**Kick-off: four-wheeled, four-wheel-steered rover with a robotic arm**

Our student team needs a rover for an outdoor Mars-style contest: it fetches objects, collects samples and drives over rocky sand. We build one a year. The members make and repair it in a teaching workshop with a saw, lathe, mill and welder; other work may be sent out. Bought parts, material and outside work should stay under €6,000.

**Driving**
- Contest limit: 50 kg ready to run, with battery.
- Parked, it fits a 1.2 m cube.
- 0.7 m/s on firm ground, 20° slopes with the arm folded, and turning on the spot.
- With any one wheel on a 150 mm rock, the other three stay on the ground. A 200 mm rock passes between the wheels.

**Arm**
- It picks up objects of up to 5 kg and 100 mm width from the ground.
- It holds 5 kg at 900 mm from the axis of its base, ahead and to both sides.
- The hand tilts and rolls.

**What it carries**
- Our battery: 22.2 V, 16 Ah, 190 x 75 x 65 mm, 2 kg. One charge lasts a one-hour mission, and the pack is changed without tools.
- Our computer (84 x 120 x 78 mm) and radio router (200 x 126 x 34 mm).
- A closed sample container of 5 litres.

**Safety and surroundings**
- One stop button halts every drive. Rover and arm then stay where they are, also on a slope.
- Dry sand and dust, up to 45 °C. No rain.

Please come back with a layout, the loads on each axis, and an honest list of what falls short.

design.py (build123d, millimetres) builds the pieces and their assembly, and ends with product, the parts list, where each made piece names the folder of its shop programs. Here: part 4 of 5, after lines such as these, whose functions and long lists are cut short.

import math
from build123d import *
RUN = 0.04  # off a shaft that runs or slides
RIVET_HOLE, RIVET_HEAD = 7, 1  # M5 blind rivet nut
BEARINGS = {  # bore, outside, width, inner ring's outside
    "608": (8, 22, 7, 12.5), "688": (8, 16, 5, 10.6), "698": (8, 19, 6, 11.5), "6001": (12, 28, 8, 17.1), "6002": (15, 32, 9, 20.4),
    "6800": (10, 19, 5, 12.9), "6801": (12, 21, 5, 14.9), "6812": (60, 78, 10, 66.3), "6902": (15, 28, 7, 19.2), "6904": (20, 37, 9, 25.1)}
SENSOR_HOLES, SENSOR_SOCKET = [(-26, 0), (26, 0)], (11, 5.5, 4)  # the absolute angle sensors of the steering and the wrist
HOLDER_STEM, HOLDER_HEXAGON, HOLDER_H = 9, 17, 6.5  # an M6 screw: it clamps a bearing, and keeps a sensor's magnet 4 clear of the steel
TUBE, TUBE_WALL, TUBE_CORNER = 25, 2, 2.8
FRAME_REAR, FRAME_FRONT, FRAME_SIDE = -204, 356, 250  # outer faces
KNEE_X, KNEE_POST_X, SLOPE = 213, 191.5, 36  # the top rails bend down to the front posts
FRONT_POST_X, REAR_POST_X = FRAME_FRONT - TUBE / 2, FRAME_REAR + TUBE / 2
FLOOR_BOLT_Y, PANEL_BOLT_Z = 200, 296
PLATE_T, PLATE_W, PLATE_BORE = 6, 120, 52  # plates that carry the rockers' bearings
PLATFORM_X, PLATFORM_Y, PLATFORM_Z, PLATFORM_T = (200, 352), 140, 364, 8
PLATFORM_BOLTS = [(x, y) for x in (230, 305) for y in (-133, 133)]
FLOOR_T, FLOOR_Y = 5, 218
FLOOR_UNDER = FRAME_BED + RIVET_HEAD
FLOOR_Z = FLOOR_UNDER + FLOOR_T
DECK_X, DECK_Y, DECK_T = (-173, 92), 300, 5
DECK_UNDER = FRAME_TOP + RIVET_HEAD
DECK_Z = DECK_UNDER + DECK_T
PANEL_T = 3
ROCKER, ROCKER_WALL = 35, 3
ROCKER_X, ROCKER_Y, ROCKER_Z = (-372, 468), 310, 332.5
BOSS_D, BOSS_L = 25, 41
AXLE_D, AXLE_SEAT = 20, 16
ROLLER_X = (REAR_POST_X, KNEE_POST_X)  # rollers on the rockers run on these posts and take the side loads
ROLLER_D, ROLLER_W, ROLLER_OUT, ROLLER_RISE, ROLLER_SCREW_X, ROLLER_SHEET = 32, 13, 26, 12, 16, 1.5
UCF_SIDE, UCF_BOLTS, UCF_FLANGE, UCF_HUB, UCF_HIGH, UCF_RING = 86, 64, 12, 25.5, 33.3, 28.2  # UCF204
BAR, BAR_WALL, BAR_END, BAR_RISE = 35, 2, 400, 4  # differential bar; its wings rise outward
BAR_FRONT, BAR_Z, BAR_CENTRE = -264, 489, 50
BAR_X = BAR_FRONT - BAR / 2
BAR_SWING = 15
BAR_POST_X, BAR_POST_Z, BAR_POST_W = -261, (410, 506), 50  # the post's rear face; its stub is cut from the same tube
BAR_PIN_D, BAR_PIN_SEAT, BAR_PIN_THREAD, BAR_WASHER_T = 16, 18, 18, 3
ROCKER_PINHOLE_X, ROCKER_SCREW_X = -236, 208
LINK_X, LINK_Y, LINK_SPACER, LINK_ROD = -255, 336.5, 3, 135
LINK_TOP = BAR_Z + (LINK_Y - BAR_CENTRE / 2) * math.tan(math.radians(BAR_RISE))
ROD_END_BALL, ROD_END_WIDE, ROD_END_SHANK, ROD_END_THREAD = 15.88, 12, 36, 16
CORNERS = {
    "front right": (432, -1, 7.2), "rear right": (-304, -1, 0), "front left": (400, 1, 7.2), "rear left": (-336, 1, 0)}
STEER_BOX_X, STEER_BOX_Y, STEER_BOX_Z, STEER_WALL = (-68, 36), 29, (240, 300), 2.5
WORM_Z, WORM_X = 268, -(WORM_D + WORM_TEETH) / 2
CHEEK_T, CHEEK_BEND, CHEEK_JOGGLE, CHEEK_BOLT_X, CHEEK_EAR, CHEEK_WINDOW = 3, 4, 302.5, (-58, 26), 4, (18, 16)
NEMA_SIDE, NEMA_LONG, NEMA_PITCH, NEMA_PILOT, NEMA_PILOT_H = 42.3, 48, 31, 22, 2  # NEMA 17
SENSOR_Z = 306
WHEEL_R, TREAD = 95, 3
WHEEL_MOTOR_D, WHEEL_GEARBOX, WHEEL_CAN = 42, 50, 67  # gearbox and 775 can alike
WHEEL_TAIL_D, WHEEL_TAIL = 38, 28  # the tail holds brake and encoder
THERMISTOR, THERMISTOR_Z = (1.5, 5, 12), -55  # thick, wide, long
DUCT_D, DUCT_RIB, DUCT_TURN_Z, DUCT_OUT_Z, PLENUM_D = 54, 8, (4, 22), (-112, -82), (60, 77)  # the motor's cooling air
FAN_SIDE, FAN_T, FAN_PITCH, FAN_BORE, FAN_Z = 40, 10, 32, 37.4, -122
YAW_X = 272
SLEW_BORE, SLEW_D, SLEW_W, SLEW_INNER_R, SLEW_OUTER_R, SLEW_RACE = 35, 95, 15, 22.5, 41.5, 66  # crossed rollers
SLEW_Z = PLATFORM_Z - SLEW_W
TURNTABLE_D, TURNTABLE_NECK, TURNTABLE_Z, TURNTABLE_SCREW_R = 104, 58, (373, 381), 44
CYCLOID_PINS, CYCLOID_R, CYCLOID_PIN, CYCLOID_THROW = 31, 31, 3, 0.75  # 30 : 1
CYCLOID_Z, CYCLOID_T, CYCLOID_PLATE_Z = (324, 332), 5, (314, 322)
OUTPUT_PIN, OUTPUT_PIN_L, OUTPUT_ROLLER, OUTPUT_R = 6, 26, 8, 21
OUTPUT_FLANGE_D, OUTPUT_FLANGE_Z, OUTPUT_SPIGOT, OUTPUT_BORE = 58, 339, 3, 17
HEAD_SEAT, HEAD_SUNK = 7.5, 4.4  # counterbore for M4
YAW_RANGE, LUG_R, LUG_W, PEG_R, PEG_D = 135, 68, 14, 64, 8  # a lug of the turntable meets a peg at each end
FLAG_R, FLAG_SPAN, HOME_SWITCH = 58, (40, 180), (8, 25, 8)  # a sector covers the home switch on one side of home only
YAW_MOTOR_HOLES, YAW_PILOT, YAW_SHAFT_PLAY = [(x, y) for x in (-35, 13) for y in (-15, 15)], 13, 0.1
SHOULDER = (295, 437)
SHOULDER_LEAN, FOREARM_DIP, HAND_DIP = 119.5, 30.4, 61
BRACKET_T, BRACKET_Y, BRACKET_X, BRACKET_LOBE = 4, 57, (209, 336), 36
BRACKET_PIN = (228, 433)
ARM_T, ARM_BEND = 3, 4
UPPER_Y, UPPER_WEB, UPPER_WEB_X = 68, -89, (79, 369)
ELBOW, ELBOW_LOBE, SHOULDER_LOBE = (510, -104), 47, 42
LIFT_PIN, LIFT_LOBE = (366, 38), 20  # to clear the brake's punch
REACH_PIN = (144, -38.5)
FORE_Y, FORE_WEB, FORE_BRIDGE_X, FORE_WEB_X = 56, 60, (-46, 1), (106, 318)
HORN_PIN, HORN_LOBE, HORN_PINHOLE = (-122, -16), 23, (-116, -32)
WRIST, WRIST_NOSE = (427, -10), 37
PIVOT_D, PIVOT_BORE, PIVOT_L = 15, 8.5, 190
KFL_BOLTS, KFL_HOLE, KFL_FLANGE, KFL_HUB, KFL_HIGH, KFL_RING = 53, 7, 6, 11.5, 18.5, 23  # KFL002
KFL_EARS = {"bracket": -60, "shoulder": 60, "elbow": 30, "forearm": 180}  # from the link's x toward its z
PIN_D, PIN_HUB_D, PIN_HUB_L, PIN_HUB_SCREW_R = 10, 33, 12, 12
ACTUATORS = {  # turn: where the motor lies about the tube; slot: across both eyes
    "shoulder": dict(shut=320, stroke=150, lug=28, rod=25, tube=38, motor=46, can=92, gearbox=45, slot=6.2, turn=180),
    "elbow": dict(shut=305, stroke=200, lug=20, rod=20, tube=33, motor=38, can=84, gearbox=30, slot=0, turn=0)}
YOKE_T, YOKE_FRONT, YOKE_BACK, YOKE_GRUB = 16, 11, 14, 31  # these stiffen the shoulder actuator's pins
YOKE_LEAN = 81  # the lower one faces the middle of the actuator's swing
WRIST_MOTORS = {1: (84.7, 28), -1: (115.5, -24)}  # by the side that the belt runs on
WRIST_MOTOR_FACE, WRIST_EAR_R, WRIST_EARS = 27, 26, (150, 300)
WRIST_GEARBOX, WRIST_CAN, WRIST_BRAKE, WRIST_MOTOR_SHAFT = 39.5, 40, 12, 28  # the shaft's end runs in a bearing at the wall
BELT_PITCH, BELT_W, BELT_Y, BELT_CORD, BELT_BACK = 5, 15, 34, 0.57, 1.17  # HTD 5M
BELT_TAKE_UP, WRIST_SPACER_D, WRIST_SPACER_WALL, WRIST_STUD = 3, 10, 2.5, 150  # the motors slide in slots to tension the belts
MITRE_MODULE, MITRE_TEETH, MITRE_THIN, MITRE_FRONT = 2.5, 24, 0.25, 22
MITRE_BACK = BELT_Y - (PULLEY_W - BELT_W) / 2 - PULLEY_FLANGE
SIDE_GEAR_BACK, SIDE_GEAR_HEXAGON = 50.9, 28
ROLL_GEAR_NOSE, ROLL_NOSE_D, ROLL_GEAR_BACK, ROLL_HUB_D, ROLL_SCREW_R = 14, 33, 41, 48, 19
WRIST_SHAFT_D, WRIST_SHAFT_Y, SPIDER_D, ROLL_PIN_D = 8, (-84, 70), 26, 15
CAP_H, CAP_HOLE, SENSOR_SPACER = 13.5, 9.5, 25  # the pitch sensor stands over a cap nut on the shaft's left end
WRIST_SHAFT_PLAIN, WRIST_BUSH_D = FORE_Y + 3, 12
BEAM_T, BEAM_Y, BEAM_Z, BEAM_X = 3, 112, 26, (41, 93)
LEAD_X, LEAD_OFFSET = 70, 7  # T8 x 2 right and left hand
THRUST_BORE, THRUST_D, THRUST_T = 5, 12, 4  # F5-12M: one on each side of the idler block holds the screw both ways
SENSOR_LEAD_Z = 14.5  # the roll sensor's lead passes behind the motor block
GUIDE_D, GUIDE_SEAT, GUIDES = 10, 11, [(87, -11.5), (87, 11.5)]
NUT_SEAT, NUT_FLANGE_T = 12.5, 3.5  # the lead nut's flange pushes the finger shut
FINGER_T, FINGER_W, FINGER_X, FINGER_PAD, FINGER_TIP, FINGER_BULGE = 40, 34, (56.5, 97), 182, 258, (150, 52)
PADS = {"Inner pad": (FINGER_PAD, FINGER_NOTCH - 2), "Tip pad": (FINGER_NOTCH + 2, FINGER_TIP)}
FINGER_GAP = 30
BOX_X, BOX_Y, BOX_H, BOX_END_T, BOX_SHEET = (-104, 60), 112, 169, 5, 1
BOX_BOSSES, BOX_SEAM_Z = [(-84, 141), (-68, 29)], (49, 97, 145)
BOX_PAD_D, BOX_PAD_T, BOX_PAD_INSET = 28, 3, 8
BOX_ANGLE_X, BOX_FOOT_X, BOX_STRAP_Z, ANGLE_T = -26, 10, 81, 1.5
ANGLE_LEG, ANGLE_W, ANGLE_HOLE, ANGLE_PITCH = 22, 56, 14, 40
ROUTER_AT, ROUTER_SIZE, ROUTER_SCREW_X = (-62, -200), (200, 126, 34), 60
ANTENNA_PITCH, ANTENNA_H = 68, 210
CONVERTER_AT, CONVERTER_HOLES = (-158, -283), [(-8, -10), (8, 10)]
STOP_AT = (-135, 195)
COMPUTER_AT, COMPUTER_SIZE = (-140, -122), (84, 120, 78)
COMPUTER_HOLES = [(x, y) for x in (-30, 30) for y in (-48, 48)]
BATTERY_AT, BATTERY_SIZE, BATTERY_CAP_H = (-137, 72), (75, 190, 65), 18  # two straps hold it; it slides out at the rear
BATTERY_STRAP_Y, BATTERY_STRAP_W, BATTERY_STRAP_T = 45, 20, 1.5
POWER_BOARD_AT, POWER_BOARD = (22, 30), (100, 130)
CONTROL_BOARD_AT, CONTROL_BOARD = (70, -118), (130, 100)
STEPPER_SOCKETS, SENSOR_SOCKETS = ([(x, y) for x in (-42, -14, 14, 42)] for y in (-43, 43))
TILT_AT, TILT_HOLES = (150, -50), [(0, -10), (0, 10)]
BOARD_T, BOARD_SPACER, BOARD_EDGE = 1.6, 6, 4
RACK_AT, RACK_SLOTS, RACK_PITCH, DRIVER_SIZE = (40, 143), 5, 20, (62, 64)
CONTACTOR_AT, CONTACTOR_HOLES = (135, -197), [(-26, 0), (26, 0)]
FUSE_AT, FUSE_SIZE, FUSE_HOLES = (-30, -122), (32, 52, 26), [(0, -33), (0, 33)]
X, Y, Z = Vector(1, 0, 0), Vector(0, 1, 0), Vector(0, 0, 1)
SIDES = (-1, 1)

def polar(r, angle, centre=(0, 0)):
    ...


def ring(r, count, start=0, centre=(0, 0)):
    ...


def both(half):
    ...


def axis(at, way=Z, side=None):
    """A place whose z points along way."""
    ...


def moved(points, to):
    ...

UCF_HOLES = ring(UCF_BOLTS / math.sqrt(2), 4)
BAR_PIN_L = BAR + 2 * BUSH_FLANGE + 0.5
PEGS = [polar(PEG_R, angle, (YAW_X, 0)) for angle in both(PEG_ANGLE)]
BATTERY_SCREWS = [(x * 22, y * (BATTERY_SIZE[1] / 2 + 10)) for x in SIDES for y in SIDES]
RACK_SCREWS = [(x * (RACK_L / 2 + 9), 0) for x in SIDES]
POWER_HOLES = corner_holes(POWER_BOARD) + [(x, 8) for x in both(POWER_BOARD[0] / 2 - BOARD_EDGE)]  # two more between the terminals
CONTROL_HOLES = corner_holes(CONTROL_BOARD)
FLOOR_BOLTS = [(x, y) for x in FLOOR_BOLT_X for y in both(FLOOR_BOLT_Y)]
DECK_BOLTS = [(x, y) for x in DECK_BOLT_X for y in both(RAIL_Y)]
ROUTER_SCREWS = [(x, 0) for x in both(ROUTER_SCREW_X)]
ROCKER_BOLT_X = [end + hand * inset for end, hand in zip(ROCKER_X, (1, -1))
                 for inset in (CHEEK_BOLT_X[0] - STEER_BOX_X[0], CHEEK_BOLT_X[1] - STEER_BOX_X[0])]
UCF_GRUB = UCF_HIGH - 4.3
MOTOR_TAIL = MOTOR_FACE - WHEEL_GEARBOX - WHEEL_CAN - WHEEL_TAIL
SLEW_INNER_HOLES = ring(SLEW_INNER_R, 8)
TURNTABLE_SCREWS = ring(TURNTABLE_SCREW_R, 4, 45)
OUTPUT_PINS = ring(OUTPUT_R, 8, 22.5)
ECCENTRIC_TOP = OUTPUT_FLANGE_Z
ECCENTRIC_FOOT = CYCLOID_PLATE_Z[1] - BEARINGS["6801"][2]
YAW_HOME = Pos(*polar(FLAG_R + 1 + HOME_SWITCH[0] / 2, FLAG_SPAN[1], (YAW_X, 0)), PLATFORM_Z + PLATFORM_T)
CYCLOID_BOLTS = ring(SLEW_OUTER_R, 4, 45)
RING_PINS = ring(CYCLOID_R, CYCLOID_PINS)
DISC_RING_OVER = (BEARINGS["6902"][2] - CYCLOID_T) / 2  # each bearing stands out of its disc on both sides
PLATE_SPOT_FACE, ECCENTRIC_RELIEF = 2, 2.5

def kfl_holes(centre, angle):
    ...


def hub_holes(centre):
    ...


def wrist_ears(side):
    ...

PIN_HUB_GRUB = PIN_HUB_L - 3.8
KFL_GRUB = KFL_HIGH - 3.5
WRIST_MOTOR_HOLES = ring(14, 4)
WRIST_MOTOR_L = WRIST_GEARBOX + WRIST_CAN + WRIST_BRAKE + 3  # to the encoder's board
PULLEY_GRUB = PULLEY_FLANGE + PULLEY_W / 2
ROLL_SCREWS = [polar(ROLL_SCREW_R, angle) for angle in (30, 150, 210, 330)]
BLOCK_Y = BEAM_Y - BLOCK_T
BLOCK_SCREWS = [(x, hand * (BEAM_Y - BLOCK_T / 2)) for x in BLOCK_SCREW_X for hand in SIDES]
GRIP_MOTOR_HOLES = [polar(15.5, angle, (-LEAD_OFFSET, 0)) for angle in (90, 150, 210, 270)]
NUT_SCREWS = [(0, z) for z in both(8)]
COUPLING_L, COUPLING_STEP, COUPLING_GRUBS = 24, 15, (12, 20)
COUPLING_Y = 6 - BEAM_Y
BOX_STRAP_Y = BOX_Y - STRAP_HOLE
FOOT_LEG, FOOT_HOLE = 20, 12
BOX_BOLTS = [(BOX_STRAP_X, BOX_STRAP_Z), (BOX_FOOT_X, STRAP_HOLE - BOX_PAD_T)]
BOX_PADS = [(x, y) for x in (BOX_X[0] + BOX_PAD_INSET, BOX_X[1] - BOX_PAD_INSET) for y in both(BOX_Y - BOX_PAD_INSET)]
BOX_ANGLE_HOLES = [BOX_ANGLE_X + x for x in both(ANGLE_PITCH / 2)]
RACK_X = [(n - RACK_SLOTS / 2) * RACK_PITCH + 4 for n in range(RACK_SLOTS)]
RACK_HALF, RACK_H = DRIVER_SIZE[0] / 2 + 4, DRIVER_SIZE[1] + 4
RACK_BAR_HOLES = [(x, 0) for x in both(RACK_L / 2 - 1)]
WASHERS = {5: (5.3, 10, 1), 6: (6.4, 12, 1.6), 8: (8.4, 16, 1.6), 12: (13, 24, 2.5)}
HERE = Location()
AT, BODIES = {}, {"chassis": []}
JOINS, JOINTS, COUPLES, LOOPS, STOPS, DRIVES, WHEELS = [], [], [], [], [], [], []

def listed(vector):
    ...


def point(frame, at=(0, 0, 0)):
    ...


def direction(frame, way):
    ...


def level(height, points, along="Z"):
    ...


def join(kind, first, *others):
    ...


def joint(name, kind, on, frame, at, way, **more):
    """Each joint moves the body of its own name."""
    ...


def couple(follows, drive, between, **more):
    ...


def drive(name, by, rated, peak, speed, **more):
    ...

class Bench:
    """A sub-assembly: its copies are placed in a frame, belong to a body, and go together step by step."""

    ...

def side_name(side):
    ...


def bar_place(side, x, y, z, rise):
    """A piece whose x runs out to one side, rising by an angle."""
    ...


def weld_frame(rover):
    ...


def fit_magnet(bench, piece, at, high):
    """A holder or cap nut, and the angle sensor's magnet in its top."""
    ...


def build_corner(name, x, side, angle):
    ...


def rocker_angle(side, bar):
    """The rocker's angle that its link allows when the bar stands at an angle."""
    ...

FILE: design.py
def build_suspension(rover, buffers):
    bar = Bench("bar", "differential bar")
    centre = bar.put("Bar centre", Pos(BAR_X, 0, BAR_Z))
    for side, buffer in zip(SIDES, buffers):
        wing = bar.put("Bar wing", bar_place(side, BAR_X, BAR_CENTRE / 2, BAR_Z, BAR_RISE), Y * side)
        join("weld", centre, wing)
        join("press", centre, bar.put("Bar bush", axis((BAR_X + side * BAR / 2, 0, BAR_Z), X * side), X * side))
        STOPS.append({"joint": "differential bar", "at": -side * BAR_SWING, "between": [wing, buffer]})
    rover.fit(bar, -X)
    rover.put("Bar washer", axis((BAR_POST_X - BAR_PIN_L, 0, BAR_Z), -X), -X)
    rover.nuts("Lock nut", 10, [(BAR_POST_X - BAR_PIN_L - BAR_WASHER_T, 0, BAR_Z)], -X)
    joint("differential bar", "hinge", "chassis", HERE, (BAR_X, 0, BAR_Z), X, range=[-BAR_SWING, BAR_SWING])

    for side in SIDES:
        body, link, out = f"{side_name(side)} rocker", f"{side_name(side)} link", Y * side
        joint(body, "hinge", "chassis", HERE, (0, side * ROCKER_Y, ROCKER_Z), Y, range=sorted(rocker_angle(side, a) for a in both(BAR_SWING)))
        outer = FRAME_SIDE - TUBE
        units = [axis((0, side * y, ROCKER_Z), out * hand) for y, hand in ((outer, 1), (outer - PLATE_T, -1))]
        between = Rot(0, 0, -45)  # the set screws lie between two bolts
        for at, hand, bearing in zip(units, (1, -1), ("Rocker bearing", "Inboard bearing")):
            rover.step([rover.copy(f"{bearing} housing", at), rover.copy(f"{bearing} inner ring", at * between, body)], out * hand, 60)
        rover.bolts("Hex bolt", 10, 45, level(side * (outer + UCF_FLANGE), moved(UCF_HOLES, (0, ROCKER_Z)), "Y"), out, 2 * UCF_FLANGE + PLATE_T, room=40)
        swinging = rover.on(body)
        swinging.put("Axle", axis((0, 0, ROCKER_Z), out), out, 90)
        for at in units:
            swinging.grub(6, 5, at * between, AXLE_D / 2, UCF_GRUB)

        beam = Bench(f"{side_name(side)} side", body, Pos(0, side * ROCKER_Y, ROCKER_Z))
        join("weld", beam.put("Rocker", Rot(90 + 90 * side, 0, 0)), beam.put("Rocker boss", axis((0, 0, 0), out), out))
        beam.several("Rocker sleeve", [axis((x, 0, 0), out) for x in ROCKER_BOLT_X], out)
        for x, end in zip(ROLLER_X, ("rear", "front")):
            roller = f"{end} {side_name(side)} roller"
            castor = beam.on(frame=beam.frame * Pos(x, -side * ROCKER / 2, 0) * Rot(0, 0, 90 + 90 * side))
            castor.unit([("Roller bracket", body), ("Roller", roller)], HERE, Y, 20)
            castor.screws("Tapping screw", 3.5, 9.5, [(dx, ROLLER_SHEET, 0) for dx in both(ROLLER_SCREW_X)], Y)
            joint(roller, "hinge", body, castor.frame, (0, ROLLER_OUT, ROLLER_RISE), X)
        beam.screws("Tapping screw", 3.5, 9.5, [(ROCKER_SCREW_X, side * ROCKER / 2, 0)], out)  # the leads are tied to it
        for name, (x, hand, angle) in CORNERS.items():
            if hand == side:
                beam.fit(build_corner(name, x, side, angle), -Z)
        beam.bolts("Hex bolt", 5, 90, level(-side * (ROCKER / 2 + CHEEK_T), [(x, 0) for x in ROCKER_BOLT_X], "Y"), -out, ROCKER + 2 * CHEEK_T)
        rover.fit(beam, out, 160)
        face = ROCKER_Y + BOSS_L / 2
        swinging.nuts("Washer", 12, [(0, side * face, ROCKER_Z)], out, 80)
        swinging.nuts("Lock nut", 12, [(0, side * (face + WASHERS[12][2]), ROCKER_Z)], out, 80)

        foot, head = Vector(LINK_X, side * LINK_Y, ROCKER_Z), Vector(LINK_X, side * LINK_Y, LINK_TOP)
        rod = Bench(f"{side_name(side)} link rod", link)
        rod.put(f"Stud M8x{LINK_ROD}", Pos((foot + head) / 2 + Z * LINK_ROD / 2))
        for end, way, body_there, turn in ((foot, -Z, body, Rot(0, 180, 0)), (head, Z, "differential bar", Rot(0, 0, 90))):
            rod.several("Thin nut M8", [axis(end - way * ROD_END_SHANK, -way)], way, 25)
            rod.unit([("Rod end", link), ("Rod end ball", body_there)], Pos(end) * turn, way, 25)
        ends = ((swinging, foot, out), (rover.on("differential bar"), head, X))
        for bench, end, way in ends:
            bench.put("Link spacer", axis(end - way * (ROD_END_WIDE / 2 + LINK_SPACER), way), way)
        rover.fit(rod, X + out, 40)
        for bench, end, way in ends:
            bench.screws("Cap screw", 8, 65, [end + way * ROD_END_WIDE / 2], way)
            back = end - way * (ROD_END_WIDE / 2 + LINK_SPACER + ROCKER)
            bench.nuts("Washer", 8, [back], -way)
            bench.nuts("Lock nut", 8, [back - way * WASHERS[8][2]], -way)
        joint(link, "ball", body, HERE, foot, Z, range=[-8, 8])
        LOOPS.append({"type": "ball", "between": [link, "differential bar"], "at": listed(head), "axis": listed(X)})


# ---- the turntable
def build_turntable():
    centre = Pos(YAW_X, 0, 0)
    joint("turntable", "hinge", "chassis", centre, (0, 0, PLATFORM_Z), Z, range=[-YAW_RANGE, YAW_RANGE])
    joint("eccentric", "hinge", "chassis", centre, (0, 0, CYCLOID_Z[0]), Z)

    crank = Bench("cycloid discs", "eccentric", centre)
    eccentric = crank.put("Eccentric")
    discs = []
    for n, (z, hand) in enumerate(zip(CYCLOID_Z, (1, -1))):
        body, at = f"cycloid disc {n + 1}", Pos(hand * CYCLOID_THROW, 0, z)
        inner, outer = crank.bearing("6902", at * Pos(0, 0, -DISC_RING_OVER), "eccentric", body, -Z * hand)
        discs.append(crank.on(body).put("Cycloid disc", at * Rot(0, 0, 90 * n), -Z * hand, 30))
        join("press", eccentric, inner)
        join("press", discs[-1], outer)
        joint(body, "hinge", "eccentric", centre * at, (0, 0, CYCLOID_T / 2), Z)
    # Both end bearings are pressed on by their inner rings, on the bench. Their outer rings slide into plate and flange
    # with a retaining compound of the kind that lets go again, so no press force passes the balls.
    lower, upper = (crank.bearing("6801", Pos(0, 0, z), "eccentric", body, way)
                    for z, body, way in ((ECCENTRIC_FOOT, "chassis", -Z), (ECCENTRIC_TOP, "turntable", Z)))
    join("press", eccentric, lower[0], upper[0])

    reducer = Bench("cycloid drive", "chassis", centre)
    plate = reducer.put("Cycloid plate")
    motor = reducer.unit([("Turntable motor", "chassis"), ("Turntable motor shaft", "eccentric")], Pos(0, 0, CYCLOID_PLATE_Z[0]), -Z)
    reducer.screws("Cap screw", 4, 8, level(CYCLOID_PLATE_Z[1] - HEAD_SUNK, YAW_MOTOR_HOLES), Z)
    reducer.fit(crank, Z, 30)
    join("glue", plate, lower[1])
    pins = reducer.several("Dowel 3x20", [Pos(x, y, OUTPUT_FLANGE_Z - 20.7) for x, y in RING_PINS], Z, 30)
    join("press", plate, *pins)
    reducer.put("Cycloid ring", HERE, Z, 40)

    output = Bench("output flange", "turntable", centre)
    flange = output.put("Output flange")
    join("press", flange, *output.several("Output pin", [Pos(x, y, SLEW_Z - OUTPUT_PIN_L) for x, y in OUTPUT_PINS], -Z, 20))

    bench = Bench("platform", "chassis", centre)
    platform = bench.on(frame=HERE).put("Platform", Pos(0, 0, PLATFORM_Z))
    pegs = bench.on(frame=HERE).several(f"Dowel {PEG_D}x16", [Pos(x, y, PLATFORM_Z) for x, y in PEGS], Z, 20)
    join("press", platform, *pegs)
    join("glue", platform, bench.on(frame=HERE).put("Home switch", YAW_HOME, Z, 20))
    bench.unit([("Slewing ring outer", "chassis"), ("Slewing ring inner", "turntable")], Pos(0, 0, SLEW_Z), -Z)
    bench.screws("Cap screw", 4, 16, level(SLEW_Z + HEAD_SUNK, ring(SLEW_OUTER_R, 4)), -Z)
    turning = bench.on("turntable")
    table = turning.put("Turntable", HERE, Z, 40)
    STOPS.extend({"joint": "turntable", "at": end, "between": [table, peg]} for end, peg in zip(both(YAW_RANGE), pegs))
    turning.screws("Flat screw", 4, 25, level(TURNTABLE_Z[1], SLEW_INNER_HOLES), Z)
    bench.fit(output, -Z, 40)
    turning.screws("Cap screw", 4, 12, level(OUTPUT_FLANGE_Z + HEAD_SUNK, SLEW_INNER_HOLES), -Z, 35)
    driven = turning.several("Output roller", [Pos(x, y, 0) for x, y in OUTPUT_PINS], -Z, 20)
    bench.fit(reducer, -Z, 40)
    join("glue", flange, upper[1])
    bench.screws("Cap screw", 4, 55, level(CYCLOID_PLATE_Z[0] + PLATE_SPOT_FACE, CYCLOID_BOLTS), -Z)

    for n, disc in enumerate(discs):  # the lobes roll on the ring's pins; the couples name the rollers that take the turn off
        couple(f"cycloid disc {n + 1}", "turntable", [disc, driven[0]], ratio=CYCLOID_PINS, planet=True)
    couple("eccentric", "turntable", [discs[0], driven[0]], ratio=1 - CYCLOID_PINS, planet=True)
    drive("turntable", motor, 25, 50, 11)  # 1.3 N m (2.2 at the driver's limit) and 55 rpm on 22.2 V, through 30 : 1 at 78 %
    return bench


# ---- the arm
UPPER = Pos(SHOULDER[0], 0, SHOULDER[1]) * Rot(0, -SHOULDER_LEAN, 0)
FORE = Pos(point(UPPER, (ELBOW[0], 0, ELBOW[1]))) * Rot(0, FOREARM_DIP, 0)
HAND = Pos(point(FORE, (WRIST[0], 0, WRIST[1]))) * Rot(0, HAND_DIP, 0)


def spot(centre, y=0):
    return Vector(centre[0], y, centre[1])


def mount_kfl(bench, centre, ears, half, wall, outward, shaft_body):
    """A pair of flange bearings, outside or inside the walls; returns their places."""
    places = []
    for side in SIDES:
        way, face = Y * side * outward, half if outward > 0 else half - wall
        places.append(bench.frame * axis(spot(centre, side * face), way, spot(polar(-side * outward, ears))))
        bench.on(frame=places[-1]).unit([("Arm bearing housing", bench.body), ("Arm bearing inner ring", shaft_body)], HERE, Z, 25)
        # At 8 N m the two screws hold 2800 N by friction; the shoulder actuator gives 1500 a side.
        heads, on_ears = (level(side * (face + outward * rise), kfl_holes(centre, ears), "Y") for rise in (-wall, KFL_FLANGE))
        bench.screws("Button screw", 6, 25, heads, -way)
        bench.nuts("Washer", 6, on_ears, way, 22)
        bench.nuts("Lock nut", 6, [at + way * WASHERS[6][2] for at in on_ears], way, 22)
    return places


def mount_hubs(bench, centre, half, wall):
    places = []
    for side in SIDES:
        places.append(bench.frame * axis(spot(centre, side * (half - wall)), -Y * side, X * side))
        bench.on(frame=places[-1]).put("Pin hub", HERE, Z, 20)
        bench.screws("Button screw", 4, 8, level(side * half, hub_holes(centre), "Y"), Y * side)
    return places


def fit_pivot(rover, body, frame, bearings):
    rover.on(body, frame).put("Pivot shaft", axis((0, 0, 0), Y), -Y, PIVOT_L + 5)
    for at in bearings:
        rover.on(body, at).grub(4, 4, HERE, (PIVOT_D - RUN) / 2, KFL_GRUB, Y)


def fit_pin(bench, piece, centre, hubs):
    bench.put(piece, axis(spot(centre), Y), -Y, 150)
    for at in hubs:
        bench.on(frame=at).grub(4, 4, HERE, (PIN_D - RUN) / 2, PIN_HUB_GRUB, Y)


def fit_collared_pin(bench, piece, centre, hubs):
    """The elbow actuator's pins have a set collar on each side of the eye."""
    collars = [axis(spot(centre, side * (ACTUATORS["elbow"]["lug"] / 2 + 0.1)), Y * side, Z) for side in SIDES]
    bench.several("Set collar", collars, Z, 90)
    fit_pin(bench, piece, centre, hubs)
    for at in collars:
        bench.grub(5, 5, at, (PIN_D - RUN) / 2, 5)


def actuator_ranges(link, foot, tip):
    """How far an actuator turns on its rear pin, and how far its rod slides, while the link runs through its range."""
    hinge = next(entry for entry in JOINTS if entry["name"] == link)
    pivot, (low, high) = Vector(hinge["at"]), hinge["range"]
    ways = [pivot + (tip - pivot).rotate(Axis.Y, angle) - foot for angle in range(low, high + 1)]
    angles = [(tip - foot).get_signed_angle(way, Y) for way in ways]
    slides = [way.length - (tip - foot).length for way in ways]
    return [[math.floor(min(values)), math.ceil(max(values))] for values in (angles, slides)]


def fit_actuator(rover, name, piece, base, foot, moved_link, tip, path):
    case, rod = f"{name} actuator", f"{name} actuator rod"
    foot, tip = Vector(foot), Vector(tip)
    along, (swing, travel) = (tip - foot).normalized(), actuator_ranges(moved_link, foot, tip)
    parts = [rover.copy(piece, axis(foot, along, Y.cross(along)), case), rover.copy(f"{piece} rod", axis(tip, along, Y.cross(along)), rod)]
    rover.step(parts, None, 0, path=[listed(move) for move in path])
    joint(case, "hinge", base, HERE, foot, Y, range=swing)
    joint(rod, "slide", case, HERE, tip, along, range=travel)  # its limit switches are set to this, short of the dead centre
    LOOPS.append({"between": [rod, moved_link], "at": listed(tip), "axis": listed(Y)})
    return parts


def build_gripper():
    bench = Bench("gripper slide", "wrist roll", HAND)
    along = axis((LEAD_X, 0, 0), Y)
    turning = bench.on("lead screw")
    screw = turning.put("Lead screw", along)
    fingers, nuts, flange = [], [], NUT_SEAT + NUT_FLANGE_T
    for side, body in zip(SIDES, ("second finger", "grip")):
        jaw = Bench(f"{side_name(side)} finger", body, HAND * Pos(0, side * FINGER_GAP / 2, 0) * Rot(90 - 90 * side, 0, 0))
        fingers.append(jaw.put("Finger"))
        for mouth, way in ((0, -Y), (FINGER_W, Y)):
            join("press", fingers[-1], *jaw.several("Guide bush", [axis(spot(at, mouth), -way) for at in GUIDES], way, 15))
        join("glue", fingers[-1], *[jaw.put(pad, HERE, -Y, 10) for pad in PADS])
        nuts.append(jaw.put("Right-hand lead nut" if side > 0 else "Left-hand lead nut", axis((LEAD_X, flange, 0), -Y), Y, 40))
        jaw.screws("Tapping screw", 2.9, 9.5, level(flange, moved(NUT_SCREWS, (LEAD_X, 0)), "Y"), Y)
        bench.fit(jaw, Y * side, 100)  # each nut is screwed on from its own end
        joint(body, "slide", "wrist roll", HAND, (LEAD_X, 0, 0), Y * side, range=[-FINGER_GAP / 2, BLOCK_Y - FINGER_W - FINGER_GAP / 2])
    bench.several("Guide rod", [axis(spot(at), Y) for at in GUIDES], Y, 170)
    powered = Bench("motor end", "wrist roll", HAND)
    powered.put("Motor block")
    face, coupling = along * Pos(0, 0, -BEAM_Y), along * Pos(0, 0, COUPLING_Y)
    motor = powered.step([powered.copy("Grip motor", face), powered.copy("Grip motor shaft", face, "lead screw"),
                          powered.copy("Grip motor encoder", face * Pos(-LEAD_OFFSET, 0, 0))], -Y, 40)
    powered.screws("Cap screw", 3, 8, level(5 - BEAM_Y, moved(GRIP_MOTOR_HOLES, (LEAD_X, 0)), "Y"), Y)
    powered.on("lead screw").put("Coupling", coupling, Y, 30)
    powered.on("lead screw").grub(4, 5, coupling, 2.5, COUPLING_GRUBS[0])
    bench.fit(powered, -Y, 30)
    turning.grub(4, 4, coupling, 4, COUPLING_GRUBS[1])
    end = Bench("idler end", "wrist roll", HAND)
    idler = end.put("Idler block")
    thrust = [("Thrust bearing seat", "wrist roll"), ("Thrust bearing runner", "lead screw")]
    end.unit(thrust, axis((LEAD_X, BLOCK_Y + THRUST_T, 0), -Y), -Y, 20)
    bench.fit(end, Y, 35)
    bench.unit(thrust, axis((LEAD_X, BEAM_Y - THRUST_T, 0), Y), Y, 20)
    turning.nuts("Lock nut", 5, [(LEAD_X, BEAM_Y, 0)], Y)
    for top in SIDES:
        inserts = bench.several("Insert M5x8", [axis((x, y, top * (BEAM_Z - BEAM_T)), Z * top) for x, y in BLOCK_SCREWS], Z * top, 12)
        for insert, (_, y) in zip(inserts, BLOCK_SCREWS):
            join("press", idler if y > 0 else "Motor block-1", insert)  # melted in
    joint("lead screw", "hinge", "wrist roll", HAND, (LEAD_X, 0, 0), Y)
    couple("lead screw", "grip", [screw, nuts[1]], ratio=-180, unit=True)
    couple("second finger", "lead screw", [nuts[0], screw], ratio=-1 / 180, unit=True)
    # 0.75 N m on a lead of 2 at 30 % gives 350 N at each nut; the bushes (friction 0.08) leave 175 N of it at the pads. The driver stops at 1 N m.
    drive("grip", motor[:2], 150, 210, 4.3)
    return bench, fingers


PITCH_SENSOR = FORE * axis(spot(WRIST, FORE_Y + SENSOR_SPACER), Y)
ROLL_SENSOR = HAND * axis((BEAM_X[0] + BEAM_T + BOARD_SPACER, 0, 0), X, Y)


def mount_sensor(bench, spacer, high, screw):
    bench.several(spacer, [Pos(x, y, -high) for x, y in SENSOR_HOLES], Z, 60)
    bench.put("Angle sensor", HERE, Z, 60)
    bench.screws("Button screw", 3, screw, level(BOARD_T, SENSOR_HOLES), Z)


def build_wrist(arm):
    joint("wrist pitch", "hinge", "elbow", HAND, (0, 0, 0), Y, range=[-90 + FOREARM_DIP - HAND_DIP, 90 + FOREARM_DIP - HAND_DIP])
    joint("wrist roll", "hinge", "wrist pitch", HAND, (0, 0, 0), X, range=[-180, 180])
    outward = axis((0, 0, 0), X)

    head = Bench("gripper beam", "wrist roll", HAND)
    roll_gear = head.put("Roll gear", axis((0, 0, 0), X, Y))
    rollers = [head.bearing("6001", outward * Pos(0, 0, z), "wrist pitch", "wrist roll", X * hand)
               for z, hand in zip((ROLL_GEAR_NOSE, ROLL_GEAR_BACK - BEARINGS["6001"][2]), SIDES)]
    head.put("Gripper beam", HERE, X)
    head.screws("Cap screw", 4, 10, level(BEAM_X[0] + BEAM_T, ROLL_SCREWS, "X"), X)

    cross = Bench("differential", "wrist pitch", HAND)
    cross.put("Spider", axis((0, 0, 0), Y))
    pin = cross.put("Roll pin", outward, X)
    pulleys, belts, journals, inside = {}, {}, {}, FORE_Y - ARM_T
    for side in SIDES:
        body, centre, out = f"{side_name(side)} side gear", WRIST_MOTORS[side], Y * side
        gear = Bench(f"{body} set", body, HAND * axis((0, 0, 0), out) * Rot(0, 0, 180 / MITRE_TEETH))
        mitre = gear.put("Side gear")
        for z, hand in zip((MITRE_FRONT, SIDE_GEAR_BACK - BEARINGS["608"][2]), SIDES):
            join("press", mitre, gear.bearing("608", Pos(0, 0, z), "wrist pitch", body, Z * hand)[1])
        pulleys[side] = gear.put("Large pulley", HERE, Z, 25)
        join("glue", pulleys[side], mitre)
        cross.fit(gear, out, 40)
        # Each endless belt is looped over its large pulley on the bench, and goes into the forearm with it.
        belts[side] = cross.on("elbow", FORE).put(f"{side_name(side).capitalize()} belt", axis(spot(centre, side * BELT_Y), out, spot(WRIST) - spot(centre)),
                                                  in_place="wound")
        joint(body, "hinge", "wrist pitch", HAND, (0, side * BELT_Y, 0), Y)
        couple(body, "wrist roll", [mitre, roll_gear], ratio=-side)
        join("press", "Forearm-1", arm.put("Wrist bush", axis(spot(WRIST, side * inside), -out), -out, 20))
        support = Bench(f"{side_name(side)} pulley bearing", "elbow", FORE)
        plate = support.put("Wrist bearing plate", axis(spot(centre, side * (inside - ARM_T / 2)), -out))
        journals[side], outer = support.bearing("688", axis(spot(centre, side * (inside - ARM_T)), out), f"{side_name(side)} wrist motor", "elbow", out)
        join("press", plate, outer)
        arm.fit(support, path=[direction(FORE, move) for move in (-out * 20, -out * 20 - Z * 120)])
    arm.fit(cross, -Z, 120)
    pitching = arm.on("wrist pitch", HAND)
    pitching.put("Wrist shaft", axis((0, 0, 0), Y), -Y, WRIST_SHAFT_Y[1] - WRIST_SHAFT_Y[0] + 5)
    pitching.screws("Set screw", 6, 8, [(-8 - (WRIST_SHAFT_D - RUN) / 2, 0, 0)], -X)
    nut = WRIST_SHAFT_PLAIN + 0.1 + WASHERS[8][2]
    for side in SIDES:
        pitching.nuts("Washer", 8, [(0, side * (WRIST_SHAFT_PLAIN + 0.1), 0)], Y * side, 30)
        pitching.nuts("Thin nut", 8, [(0, side * nut, 0)], Y * side, 30)
    pitching.nuts("Lock nut", 8, [(0, -nut - 4, 0)], -Y, 30)
    fit_magnet(pitching, "Magnet cap", axis((0, nut + 4, 0), Y), CAP_H)
    mount_sensor(arm.on(frame=PITCH_SENSOR), "Sensor spacer", SENSOR_SPACER, 30)

    for side, axis_name, other in ((1, "wrist pitch", "wrist roll"), (-1, "wrist roll", "wrist pitch")):
        body, centre, out = f"{side_name(side)} wrist motor", WRIST_MOTORS[side], Y * side
        unit = Bench(f"{body} set", "elbow", FORE)
        unit.put("Wrist motor plate", axis(spot(centre, side * (WRIST_MOTOR_FACE + ARM_T / 2)), -out))
        face = axis(spot(centre, side * WRIST_MOTOR_FACE), out)
        motor = unit.unit([("Wrist motor", "elbow"), ("Wrist motor shaft", body), ("Wrist motor encoder", "elbow")], face, -out)
        unit.screws("Button screw", 3, 8, level(side * (WRIST_MOTOR_FACE + ARM_T), moved(WRIST_MOTOR_HOLES, centre), "Y"), out)
        hub = axis(spot(centre, side * MITRE_BACK), out)
        pulley = unit.on(body).put("Small pulley", hub, out, 30)
        unit.on(body).grub(4, 6, hub, 3, PULLEY_GRUB)
        ears, clear = wrist_ears(side), -out * (WRIST_MOTOR_SHAFT - ARM_T)
        for ear in ears:
            arm.put("Wrist spacer", axis(spot(ear, side * (WRIST_MOTOR_FACE + ARM_T)), out), path=[direction(FORE, move) for move in (clear, clear - Z * 120)])
        arm.screws("Hex bolt", 4, 35, [spot(ears[0], side * FORE_Y)], out)
        arm.fit(unit, path=[direction(FORE, move) for move in (clear, clear + Z * side * 100)])  # the pulley slides into the slack belt
        arm.nuts("Lock nut", 4, [spot(ear, side * WRIST_MOTOR_FACE) for ear in ears], -out, 12)
        arm.screws("Stud", 4, WRIST_STUD, [spot(ears[1], side * (FORE_Y + 7))], out)
        arm.nuts("Lock nut", 4, [spot(ears[1], side * FORE_Y)], out)
        join("glue", motor[1], journals[side])  # retaining compound of the kind that lets go again
        joint(body, "hinge", "elbow", FORE, spot(centre, side * BELT_Y), Y)
        # Both motors drive both axes: together they pitch, opposed they roll. The couples follow the roll alone
        couple(body, f"{side_name(side)} side gear", [pulley, pulleys[side]], belt=belts[side])
        # Twice 3 N m (3.6 at the drivers' limit) and 44 rpm, through 42 : 16 at 95 %
        drive(axis_name, motor[:2], 15, 18, 100, brake=True, **{"with": other})

    pitching.fit(head, X)
    fit_magnet(pitching, "Magnet holder", outward * Pos(0, 0, ROLL_GEAR_BACK), HOLDER_H)
    mount_sensor(arm.on("wrist roll", ROLL_SENSOR), "Board spacer", BOARD_SPACER, 12)
    join("press", roll_gear, *[outer for _, outer in rollers])
    join("press", pin, *[inner for inner, _ in rollers])
    slide, fingers = build_gripper()
    rolling = arm.on("wrist roll", HAND)
    rolling.fit(slide, X)
    for top in SIDES:
        rolling.screws("Button screw", 5, 10, level(top * BEAM_Z, BLOCK_SCREWS), Z * top)
    STOPS.append({"joint": "grip", "at": -FINGER_GAP / 2, "between": fingers})
    STOPS.append({"joint": "grip", "at": BLOCK_Y - FINGER_W - FINGER_GAP / 2, "between": [fingers[1], "Idler block-1"]})

def build_arm(rover):
    joint("shoulder", "hinge", "turntable", UPPER, (0, 0, 0), Y, range=[-8, 82])  # from the sample box to the shortest lever that holds the payload
    joint("elbow", "hinge", "shoulder", FORE, (0, 0, 0), Y, range=[-82, 8])

    base = Bench("arm base", "turntable")
    base.put("Arm bracket")
    shoulder = mount_kfl(base, SHOULDER, KFL_EARS["bracket"], BRACKET_Y, BRACKET_T, -1, "turntable")
    base_hubs = mount_hubs(base, BRACKET_PIN, BRACKET_Y, BRACKET_T)
    low_pin = Pos(spot(BRACKET_PIN)) * Rot(0, 180 - YOKE_LEAN, 0)
    base.on(frame=low_pin).put("Bracket yoke", HERE, -Z)
    rover.fit(base, Z)
    rover.on("turntable").screws("Cap screw", 5, 12, level(TURNTABLE_Z[1] + BRACKET_T, moved(TURNTABLE_SCREWS, (YAW_X, 0))), Z)

    upper = Bench("upper arm", "shoulder", UPPER)
    upper.put("Upper arm")
    shoulder += mount_kfl(upper, (0, 0), KFL_EARS["shoulder"], UPPER_Y, ARM_T, 1, "turntable")
    elbow = mount_kfl(upper, ELBOW, KFL_EARS["elbow"], UPPER_Y, ARM_T, 1, "shoulder")
    lift_hubs, reach_hubs = (mount_hubs(upper, at, UPPER_Y, ARM_T) for at in (LIFT_PIN, REACH_PIN))
    rover.fit(upper, Z, 120)
    fit_pivot(rover, "turntable", UPPER, shoulder)

    fore = Bench("forearm", "elbow", FORE)
    fore.put("Forearm")
    elbow += mount_kfl(fore, (0, 0), KFL_EARS["forearm"], FORE_Y, ARM_T, -1, "shoulder")
    horn_hubs = mount_hubs(fore, HORN_PIN, FORE_Y, ARM_T)
    build_wrist(fore)
    rover.fit(fore, Z, 160)
    fit_pivot(rover, "shoulder", FORE, elbow)

    backward = Vector(direction(UPPER, Z))
    reach = fit_actuator(rover, "elbow", "Elbow actuator", "shoulder", point(UPPER, spot(REACH_PIN)), "elbow", point(FORE, spot(HORN_PIN)), [backward * 150])
    fit_collared_pin(rover.on("shoulder", UPPER), "Long pin", REACH_PIN, reach_hubs)
    fit_collared_pin(rover.on("elbow", FORE), "Short pin", HORN_PIN, horn_hubs)
    low, high = rover.on("turntable", low_pin), rover.on("shoulder", UPPER * Pos(spot(LIFT_PIN)))
    lift = fit_actuator(rover, "shoulder", "Shoulder actuator", "turntable", spot(BRACKET_PIN), "shoulder", point(UPPER, spot(LIFT_PIN)),
                        [(-150, 0, 30), (-260, 0, 120), (-260, -450, 120)])
    high.put("Arm yoke", HERE, Z, 120)
    for bench, pin, hubs in ((low, "Short pin", base_hubs), (high, "Long pin", lift_hubs)):
        fit_pin(bench, pin, (0, 0), hubs)
        bench.screws("Set screw", 4, 6, [(-6 - (PIN_D - RUN) / 2, -YOKE_GRUB, 0)], -X, 20)
    # Neither actuator has a brake: its screw locks itself
    drive("shoulder", lift, 110, 113, 4, brake=True)  # its driver stops it at 3000 N, on a lever of 38 to 67; 4.6 mm/s on 22.2 V
    drive("elbow", reach, 60, 75, 4.3, brake=True)  # 1000 N (1250 at the driver's limit) on a lever of 62 to 123; 9.2 mm/s


# ---- floor and deck
def mount_board(bench, piece, at, holes, base, thick):
    holes = moved(holes, at)
    bench.several("Board spacer", [Pos(x, y, base) for x, y in holes], Z, 20)
    bench.put(piece, Pos(*at, base + BOARD_SPACER), Z, 40)
    bench.bolts("Button screw", 3, 20, level(base + BOARD_SPACER + BOARD_T, holes), Z, BOARD_T + BOARD_SPACER + thick, room=25)


def lay_floor(rover):
    rover.put("Floor", Pos(0, 0, FLOOR_UNDER), -X, 420)
    rover.screws("Button screw", 5, 20, level(FLOOR_Z, FLOOR_BOLTS), Z)
    inside = FRAME_SIDE - TUBE - RIVET_HEAD
    rover.put("Side panel", axis((0, inside, 0), -Y), -Y, 30)
    rover.screws("Button screw", 5, 16, level(inside - PANEL_T, [(x, PANEL_BOLT_Z) for x in (KNEE_POST_X, FRONT_POST_X)], "Y"), -Y)


def fit_electrics(floor):
    floor.put("Computer", Pos(*COMPUTER_AT, FLOOR_Z), path=[[0, 0, 20], [40, 0, 20], [40, 0, 260]])
    floor.screws("Button screw", 3, 12, level(FLOOR_UNDER, moved(COMPUTER_HOLES, COMPUTER_AT)), -Z)
    mount_board(floor, "Power board", POWER_BOARD_AT, POWER_HOLES, FLOOR_Z, FLOOR_T)
    mount_board(floor, "Control board", CONTROL_BOARD_AT, CONTROL_HOLES, FLOOR_Z, FLOOR_T)
    mount_board(floor, "Tilt sensor", TILT_AT, TILT_HOLES, FLOOR_Z, FLOOR_T)
    rack = floor.on(frame=Pos(*RACK_AT, FLOOR_Z))
    rack.put("Driver rack", HERE, Z)
    rack.bolts("Button screw", 4, 16, level(4, RACK_SCREWS), Z, 4 + FLOOR_T)
    rack.several("Motor driver", [Pos(x, 0, 4) for x in RACK_X], Z, 80)
    rack.put("Rack bar", Pos(0, 0, RACK_H), Z)
    rack.screws("Tapping screw", 2.9, 9.5, level(RACK_H + 3, RACK_BAR_HOLES), Z)
    for piece, at, holes in (("Contactor", CONTACTOR_AT, CONTACTOR_HOLES), ("Main fuse", FUSE_AT, FUSE_HOLES)):
        foot = floor.on(frame=Pos(*at, FLOOR_Z))
        foot.put(piece, HERE, Z)
        foot.bolts("Button screw", 4, 16, level(4, holes), Z, 4 + FLOOR_T)
    pack = floor.on(frame=Pos(*BATTERY_AT, FLOOR_Z))
    pack.several("Battery cap", [Rot(0, 0, angle) for angle in (0, 180)], Z, 80)
    pack.bolts("Button screw", 4, 16, level(4, BATTERY_SCREWS), Z, 4 + FLOOR_T)


def fit_battery(rover):
    pack = rover.on(frame=Pos(*BATTERY_AT, FLOOR_Z))
    battery = pack.put("Battery", HERE, -X, 150)
    for y in both(BATTERY_STRAP_Y):
        join("tie", pack.put("Battery strap", Pos(0, y, 0), in_place="tied"), battery, "Floor-1")


def build_box():
    top = Pos(0, 0, DECK_Z + BOX_PAD_T)
    box, lid = Bench("sample box", "chassis", top), Bench("box lid", "chassis", top)
    shell = box.put("Box shell")
    lid.put("Box lid", Pos(0, 0, BOX_H))
    inside, roof = BOX_Y - BOX_END_T, BOX_H + BOX_SHEET
    for side in SIDES:
        box.put(f"{side_name(side).capitalize()} box end", HERE, Y * side)
    join("glue", shell, *box.several("Box pad", [Pos(x, y, 0) for x, y in BOX_PADS], -Z, 10))
    box.several("Stud M6x265", [axis(spot(at, 265 / 2), Y) for at in BOX_BOSSES], Y, 270)
    for side in SIDES:
        out = Y * side
        box.nuts("Washer", 6, level(side * (BOX_Y + 11), BOX_BOSSES, "Y"), out)
        box.nuts("Lock nut", 6, level(side * (BOX_Y + 11 + WASHERS[6][2]), BOX_BOSSES, "Y"), out)
        box.put("Box strap", Pos(BOX_X[1], side * BOX_Y, BOX_STRAP_Z) * Rot(90 - 90 * side, 0, 0), X + out)
        box.bolts("Button screw", 4, 30, [(BOX_X[1] - BOX_SHEET, side * BOX_STRAP_Y, BOX_STRAP_Z)], -X, BOX_SHEET + ANGLE_T)
        box.put("Box foot", axis((BOX_FOOT_X, side * BOX_Y, -BOX_PAD_T), -X * side, -Z), out)
        box.bolts("Button screw", 4, 16, level(side * inside, BOX_BOLTS, "Y"), -out, BOX_END_T + ANGLE_T)
        lid.put("Box angle", axis((BOX_ANGLE_X, side * BOX_Y, roof), X * side, out), Z)
        lid.bolts("Button screw", 4, 16, level(BOX_H, [(x, side * (BOX_Y - ANGLE_HOLE)) for x in BOX_ANGLE_HOLES]), -Z, BOX_SHEET + ANGLE_T)
    box.fit(lid, Z, 40)
    for side in SIDES:
        box.screws("Tapping screw", 3.5, 9.5, level(side * (BOX_Y + ANGLE_T), [(x, roof - ANGLE_HOLE) for x in BOX_ANGLE_HOLES], "Y"), Y * side)
    return box


def build_deck(rover):
    deck = Bench("deck", "chassis")
    deck.put("Deck", Pos(0, 0, DECK_UNDER))
    deck.fit(build_box(), Z)
    deck.bolts("Button screw", 4, 16, level(DECK_Z + ANGLE_T, [(BOX_FOOT_X, y) for y in both(BOX_Y + FOOT_HOLE)]), Z, DECK_T + ANGLE_T)
    mount_board(deck, "Converter", CONVERTER_AT, CONVERTER_HOLES, DECK_Z, DECK_T)
    for piece, way in (("Stop button", Z), ("Stop button contacts", -Z)):
        deck.put(piece, Pos(*STOP_AT, DECK_Z), way)
    rover.fit(deck, path=[[0, 0, 55], [0, -620, 55]])
    rover.screws("Button screw", 5, 20, level(DECK_Z, DECK_BOLTS), Z)
    at = Pos(*ROUTER_AT, DECK_Z)
    antennas = [rover.copy("Antenna", at * Pos(n * ANTENNA_PITCH, -ROUTER_SIZE[1] / 2 - 7, 14)) for n in (-1, 0, 1)]
    rover.step([rover.copy("Router", at), rover.copy("Router top", at), *antennas], Z, 60)
    rover.screws("Button screw", 3, 12, level(DECK_UNDER, moved(ROUTER_SCREWS, ROUTER_AT)), -Z)


ROVER = Bench("rover", "chassis")
BAR_BUFFERS = weld_frame(ROVER)
lay_floor(ROVER)
build_suspension(ROVER, BAR_BUFFERS)
fit_electrics(ROVER)
ROVER.fit(build_turntable(), Z, 120)
ROVER.screws("Button screw", 5, 25, level(PLATFORM_Z + PLATFORM_T, PLATFORM_BOLTS), Z)
build_arm(ROVER)
build_deck(ROVER)
fit_battery(ROVER)


# ---------------------------------------------------------------- wiring
CABLES = []
SERVICE_LOOP = 44  # radius
ELBOW_LOOP_AT = (172, 750)  # x and z, on the left wall of the upper arm
RED, BLUE, WHITE, ORANGE, YELLOW, GREEN_LEAD, BLACK_LEAD = (
    f"{colour} plastic" for colour in ("#b3262c", "#2566c4", "#dfe3ea", "#e2641f", "#d9b532", "#2f8a5a", "#161618"))


def run(body, *points, frame=HERE):
    return [(body, Vector(point(frame, at))) for at in points]


def cable(d, finish, *runs):
    way = [station for part in runs for station in part]
    through = []
    for n, (body, at) in enumerate(way):
        before, after = way[max(n - 1, 0)][1], way[min(n + 1, len(way) - 1)][1]
        heading = sum(((b - a).normalized() for a, b in ((before, at), (at, after)) if a != b), Vector())
        through.append([body, [round(v, 1) for v in at], [round(v, 3) for v in heading.normalized()]])
    CABLES.append({"d": d, "finish": finish, "through": through})


def plug(board, at, rise):
    """From a socket of a board straight up."""
    x, y = moved([at], board)[0]
    top = FLOOR_Z + BOARD_SPACER + BOARD_T
    return run("chassis", (x, y, top), (x, y, top + rise))


def terminal(driver, channel, rise, offset=0):
    """From a motor driver's terminal straight up."""
    x, y, top = RACK_AT[0] + RACK_X[driver] + 7, RACK_AT[1] + 20 * channel + offset, FLOOR_Z + RACK_H - 2
    return run("chassis", (x, y, top), (x, y, top + rise))


def coil(side, start, end, turns, radius):
    """Loose turns round a rocker, from its top over the outboard side; the steering draws its slack from them."""
    count = 6 * turns
    return [(start + (end - start) * n / count, side * (ROCKER_Y + radius * math.sin(n * math.pi / 3)), ROCKER_Z + radius * math.cos(n * math.pi / 3))
            for n in range(count + 1)]


def wire_corner(n, name, x, side, angle):
    rocker, leg = f"{side_name(side)} rocker", f"{name} steering"
    fixed = Pos(x, side * ROCKER_Y, 0) * Rot(0, 0, 90 + 90 * side)
    ahead = 1 if x > 0 else -1
    driver, channel = (n // 2, ahead)
    gate = 85 * ahead  # the leads leave the frame beside the bearing plate
    top = ROCKER_Z + ROCKER / 2

    def leave(lane):
        return run("chassis", (gate + ahead * lane, side * 185, 385 + lane), (gate + ahead * lane, side * 255, 385 + lane))

    steered, notch, tail = fixed * Rot(0, 0, angle), WHEEL_R + DUCT_D / 2 + 4, WHEEL_R + 19
    for lane, d, colour, radius, offset in ((0, 5, BLUE if ahead > 0 else RED, 40, -3), (7, 3.5, WHITE, 32, 3)):  # motor; encoder, thermistor, brake and fan
        wound = coil(side, gate + ahead * lane, gate + ahead * (72 + lane), 3, radius)
        along = [(x - 150, side * (ROCKER_Y + offset), top + 5), (x - 70, side * (ROCKER_Y + 10 + offset), top + 12)] if ahead > 0 else []
        drop = [(-38 + 3 * offset, -62, 320), (-22 + 3 * offset, -100, 262)] if ahead > 0 else [(-side * 85, -50 + offset, 318), (-side * 42, -100 + offset, 258)]
        cable(d, colour, terminal(driver, channel, 30 + lane, offset), leave(lane), run(rocker, *wound, *along), run(rocker, *drop, frame=fixed),
              run(leg, (offset, -150, 205), (offset, -166, 152), (offset, -158, notch + 5), (offset, -142, notch), (offset, FAN_Z - 4, notch),
                  (offset, MOTOR_TAIL, notch - 4), (offset, MOTOR_TAIL + 5, tail), frame=steered))
    cable(2, RED, run(leg, (0, MOTOR_TAIL, tail - 2), (0, MOTOR_TAIL - 4, tail - 1), (0, FAN_Z, tail + 1), frame=steered))
    can = WHEEL_R + WHEEL_MOTOR_D / 2 + 1
    cable(1.5, YELLOW, run(leg, (0, THERMISTOR_Z - THERMISTOR[2] / 2, can), (0, MOTOR_TAIL + WHEEL_TAIL, can + 1), (0, MOTOR_TAIL + 14, can + 1), (0, MOTOR_TAIL + 8, tail), frame=steered))

    toward = ahead * side  # the rocker's middle, in the corner's own x
    inboard = side * (ROCKER_Y - 26)
    edge, (socket, y, z) = STEER_BOX_X[toward > 0] + toward * 14, SENSOR_SOCKET
    cable(4, BLACK_LEAD, plug(CONTROL_BOARD_AT, STEPPER_SOCKETS[n], 60), leave(14), run(rocker, (gate + ahead * 100, inboard, top + 14)),
          run(rocker, (toward * 80, 22, top + 8), (toward * 10 + 4, 52, top - 6), (18, 72, 306), (14, 74, WORM_Z + 6), (WORM_X + NEMA_SIDE / 2 + 5, 74, WORM_Z), frame=fixed))
    cable(3, WHITE, plug(CONTROL_BOARD_AT, SENSOR_SOCKETS[n], 70), leave(20), run(rocker, (gate + ahead * 100, inboard, top + 8), (gate + ahead * 128, inboard, top + 1)),
          run(rocker, (edge + toward * 18, 24, SENSOR_Z + 12), *[(x, y, SENSOR_Z + z + 1) for x in (edge, edge - toward * 14, toward * socket)], frame=fixed))


def wire_arm():
    def loop(centre, start, turns, y, step):
        """Loose upright turns, each beside the last."""
        turn = [polar(SERVICE_LOOP, start - 60 * n, centre) for n in range(6 * turns + 1)]
        return [(x, y + step * n, z) for n, (x, z) in enumerate(turn)]

    def feed(driver, channel, y, z, lane, turns):
        """With loose turns in the open bay, which pay out as the turntable swings and the shoulder leans."""
        return terminal(driver, channel, 25) + run("chassis", *loop((132, z + 5 - SERVICE_LOOP), 90, turns, lane, -1.5), (172, y, z))

    cable(5, BLACK_LEAD, terminal(2, -1, 25), run("chassis", (112, 60, 345), (135, 5, 312), (YAW_X - 103, 0, CYCLOID_PLATE_Z[0] - 16.5)))
    cable(2.5, BLACK_LEAD, terminal(2, -1, 32, 4), run("chassis", (112, 70, 356), (165, 50, 372)),
          run("chassis", (-14, HOME_SWITCH[1] + 6, 5), (-2, HOME_SWITCH[1] - 3, 4), (0, HOME_SWITCH[1] / 2, 4), frame=YAW_HOME))
    cable(5, BLACK_LEAD, feed(2, 1, 24, 386, lane=40, turns=1), run("shoulder actuator", (-42, 6, -8), (-41, 0, 18), frame=AT["Shoulder actuator"][0]))
    cable(6, BLACK_LEAD, feed(3, -1, -95, 398, lane=-12, turns=2), run("turntable", (235, -112, 425), (345, -95, 468)),
          run("shoulder", (412, -70, 497), (438, -50, 530), (430, -20, 571), (398, -5, 616)), run("shoulder", (176, 0, -150), frame=UPPER),
          run("elbow actuator", (174, 0, -98), frame=UPPER))
    for side, channel, colours in ((1, 1, (RED, YELLOW)), (-1, -1, (RED, GREEN_LEAD))):
        x, z = WRIST_MOTORS[side]
        tail = -side * (WRIST_MOTOR_L + 9.5 - WRIST_MOTOR_FACE)
        for shift, colour in zip((0, 4), colours):  # motor and brake, encoder
            y = -side * (84 + shift)
            upper = [(262, y, 446), (250, y, 487), (193, y, 520), (160, y, 609), (117, y, 655), (118, y, 714), (145, y, 808)]
            if side < 0:  # this motor lies in the crook of the elbow, and draws its slack from a turn of its own
                upper[-1:-1] = loop(ELBOW_LOOP_AT, 180, 1, y, 1.5)
            cable(3.5, colour, feed(3 if side > 0 else 4, channel, y - side * 20, 384 + shift, lane=(-36 if side > 0 else 100) + shift, turns=2),
                  run("turntable", (228, y - side * 22, 392 + shift)),
                  run("shoulder", *upper), run("elbow", (x - 45, tail - side * 16, z - 55 + shift), (x - 16, tail - side * 14, z - 6 + shift), (x - 12, tail + side * 1, z - 2 + shift), frame=FORE))
    # Each angle sensor of the wrist joins the lead of the nearest encoder.
    (x, z), (plug_x, plug_y, plug_z) = WRIST_MOTORS[-1], SENSOR_SOCKET
    tail, wall = WRIST_MOTOR_L + 9.5 - WRIST_MOTOR_FACE, FORE_Y + 4
    cable(2.5, BLACK_LEAD, run("elbow", (-plug_x, plug_y, plug_z), (-40, plug_y + 2, plug_z), frame=PITCH_SENSOR),
          run("elbow", *[(along, wall, z) for along in (WRIST[0] - 80, WRIST[0] - 105, x + 95, x + 70)], (x + 22, tail, z - 4), (x + 2, tail + 12, z - 2), (x - 12, tail - 1, z + 4), frame=FORE))
    socket, web = LEAD_X - LEAD_OFFSET - 12, BEAM_X[0] + BEAM_T + 1.75
    cable(2.5, BLACK_LEAD, run("wrist roll", (-plug_x, plug_y, plug_z), (-plug_x - 10, plug_y + 2, plug_z), frame=ROLL_SENSOR),
          run("wrist roll", *[(web, y, SENSOR_LEAD_Z) for y in (-50, -BLOCK_Y, -BEAM_Y - 4)], (web - 2, -BEAM_Y - 62, 12), (socket - 2, -BEAM_Y - 80, 8),
              (socket, -BEAM_Y - 71, 5), frame=HAND))
    for shift in (-3, 0, 3):  # the gripper's ribbon: two motor cores, and the encoder's with the roll sensor's
        beside = Pos(0, shift, 0)
        spare = [(*polar(55, 30 + 60 * n, (20, -90)), 425 - n + shift) for n in range(17)]  # under the deck, for the arm's full reach
        cable(3, WHITE, terminal(4, 1, 32, shift), run("chassis", *spare),
              run("chassis", (140, -60, 385), (190, -165, 372), (261, -168, 350), (312, -166, 354), (376, -165, 411), frame=beside),
              run("wrist roll", (423, -180, 445), (453, -190, 507), (489, -200, 565), (515, -205, 624), frame=beside),
              run("wrist roll", (socket + 2, -BEAM_Y - 92, shift - 6), (socket, -BEAM_Y - 71, shift), frame=HAND))
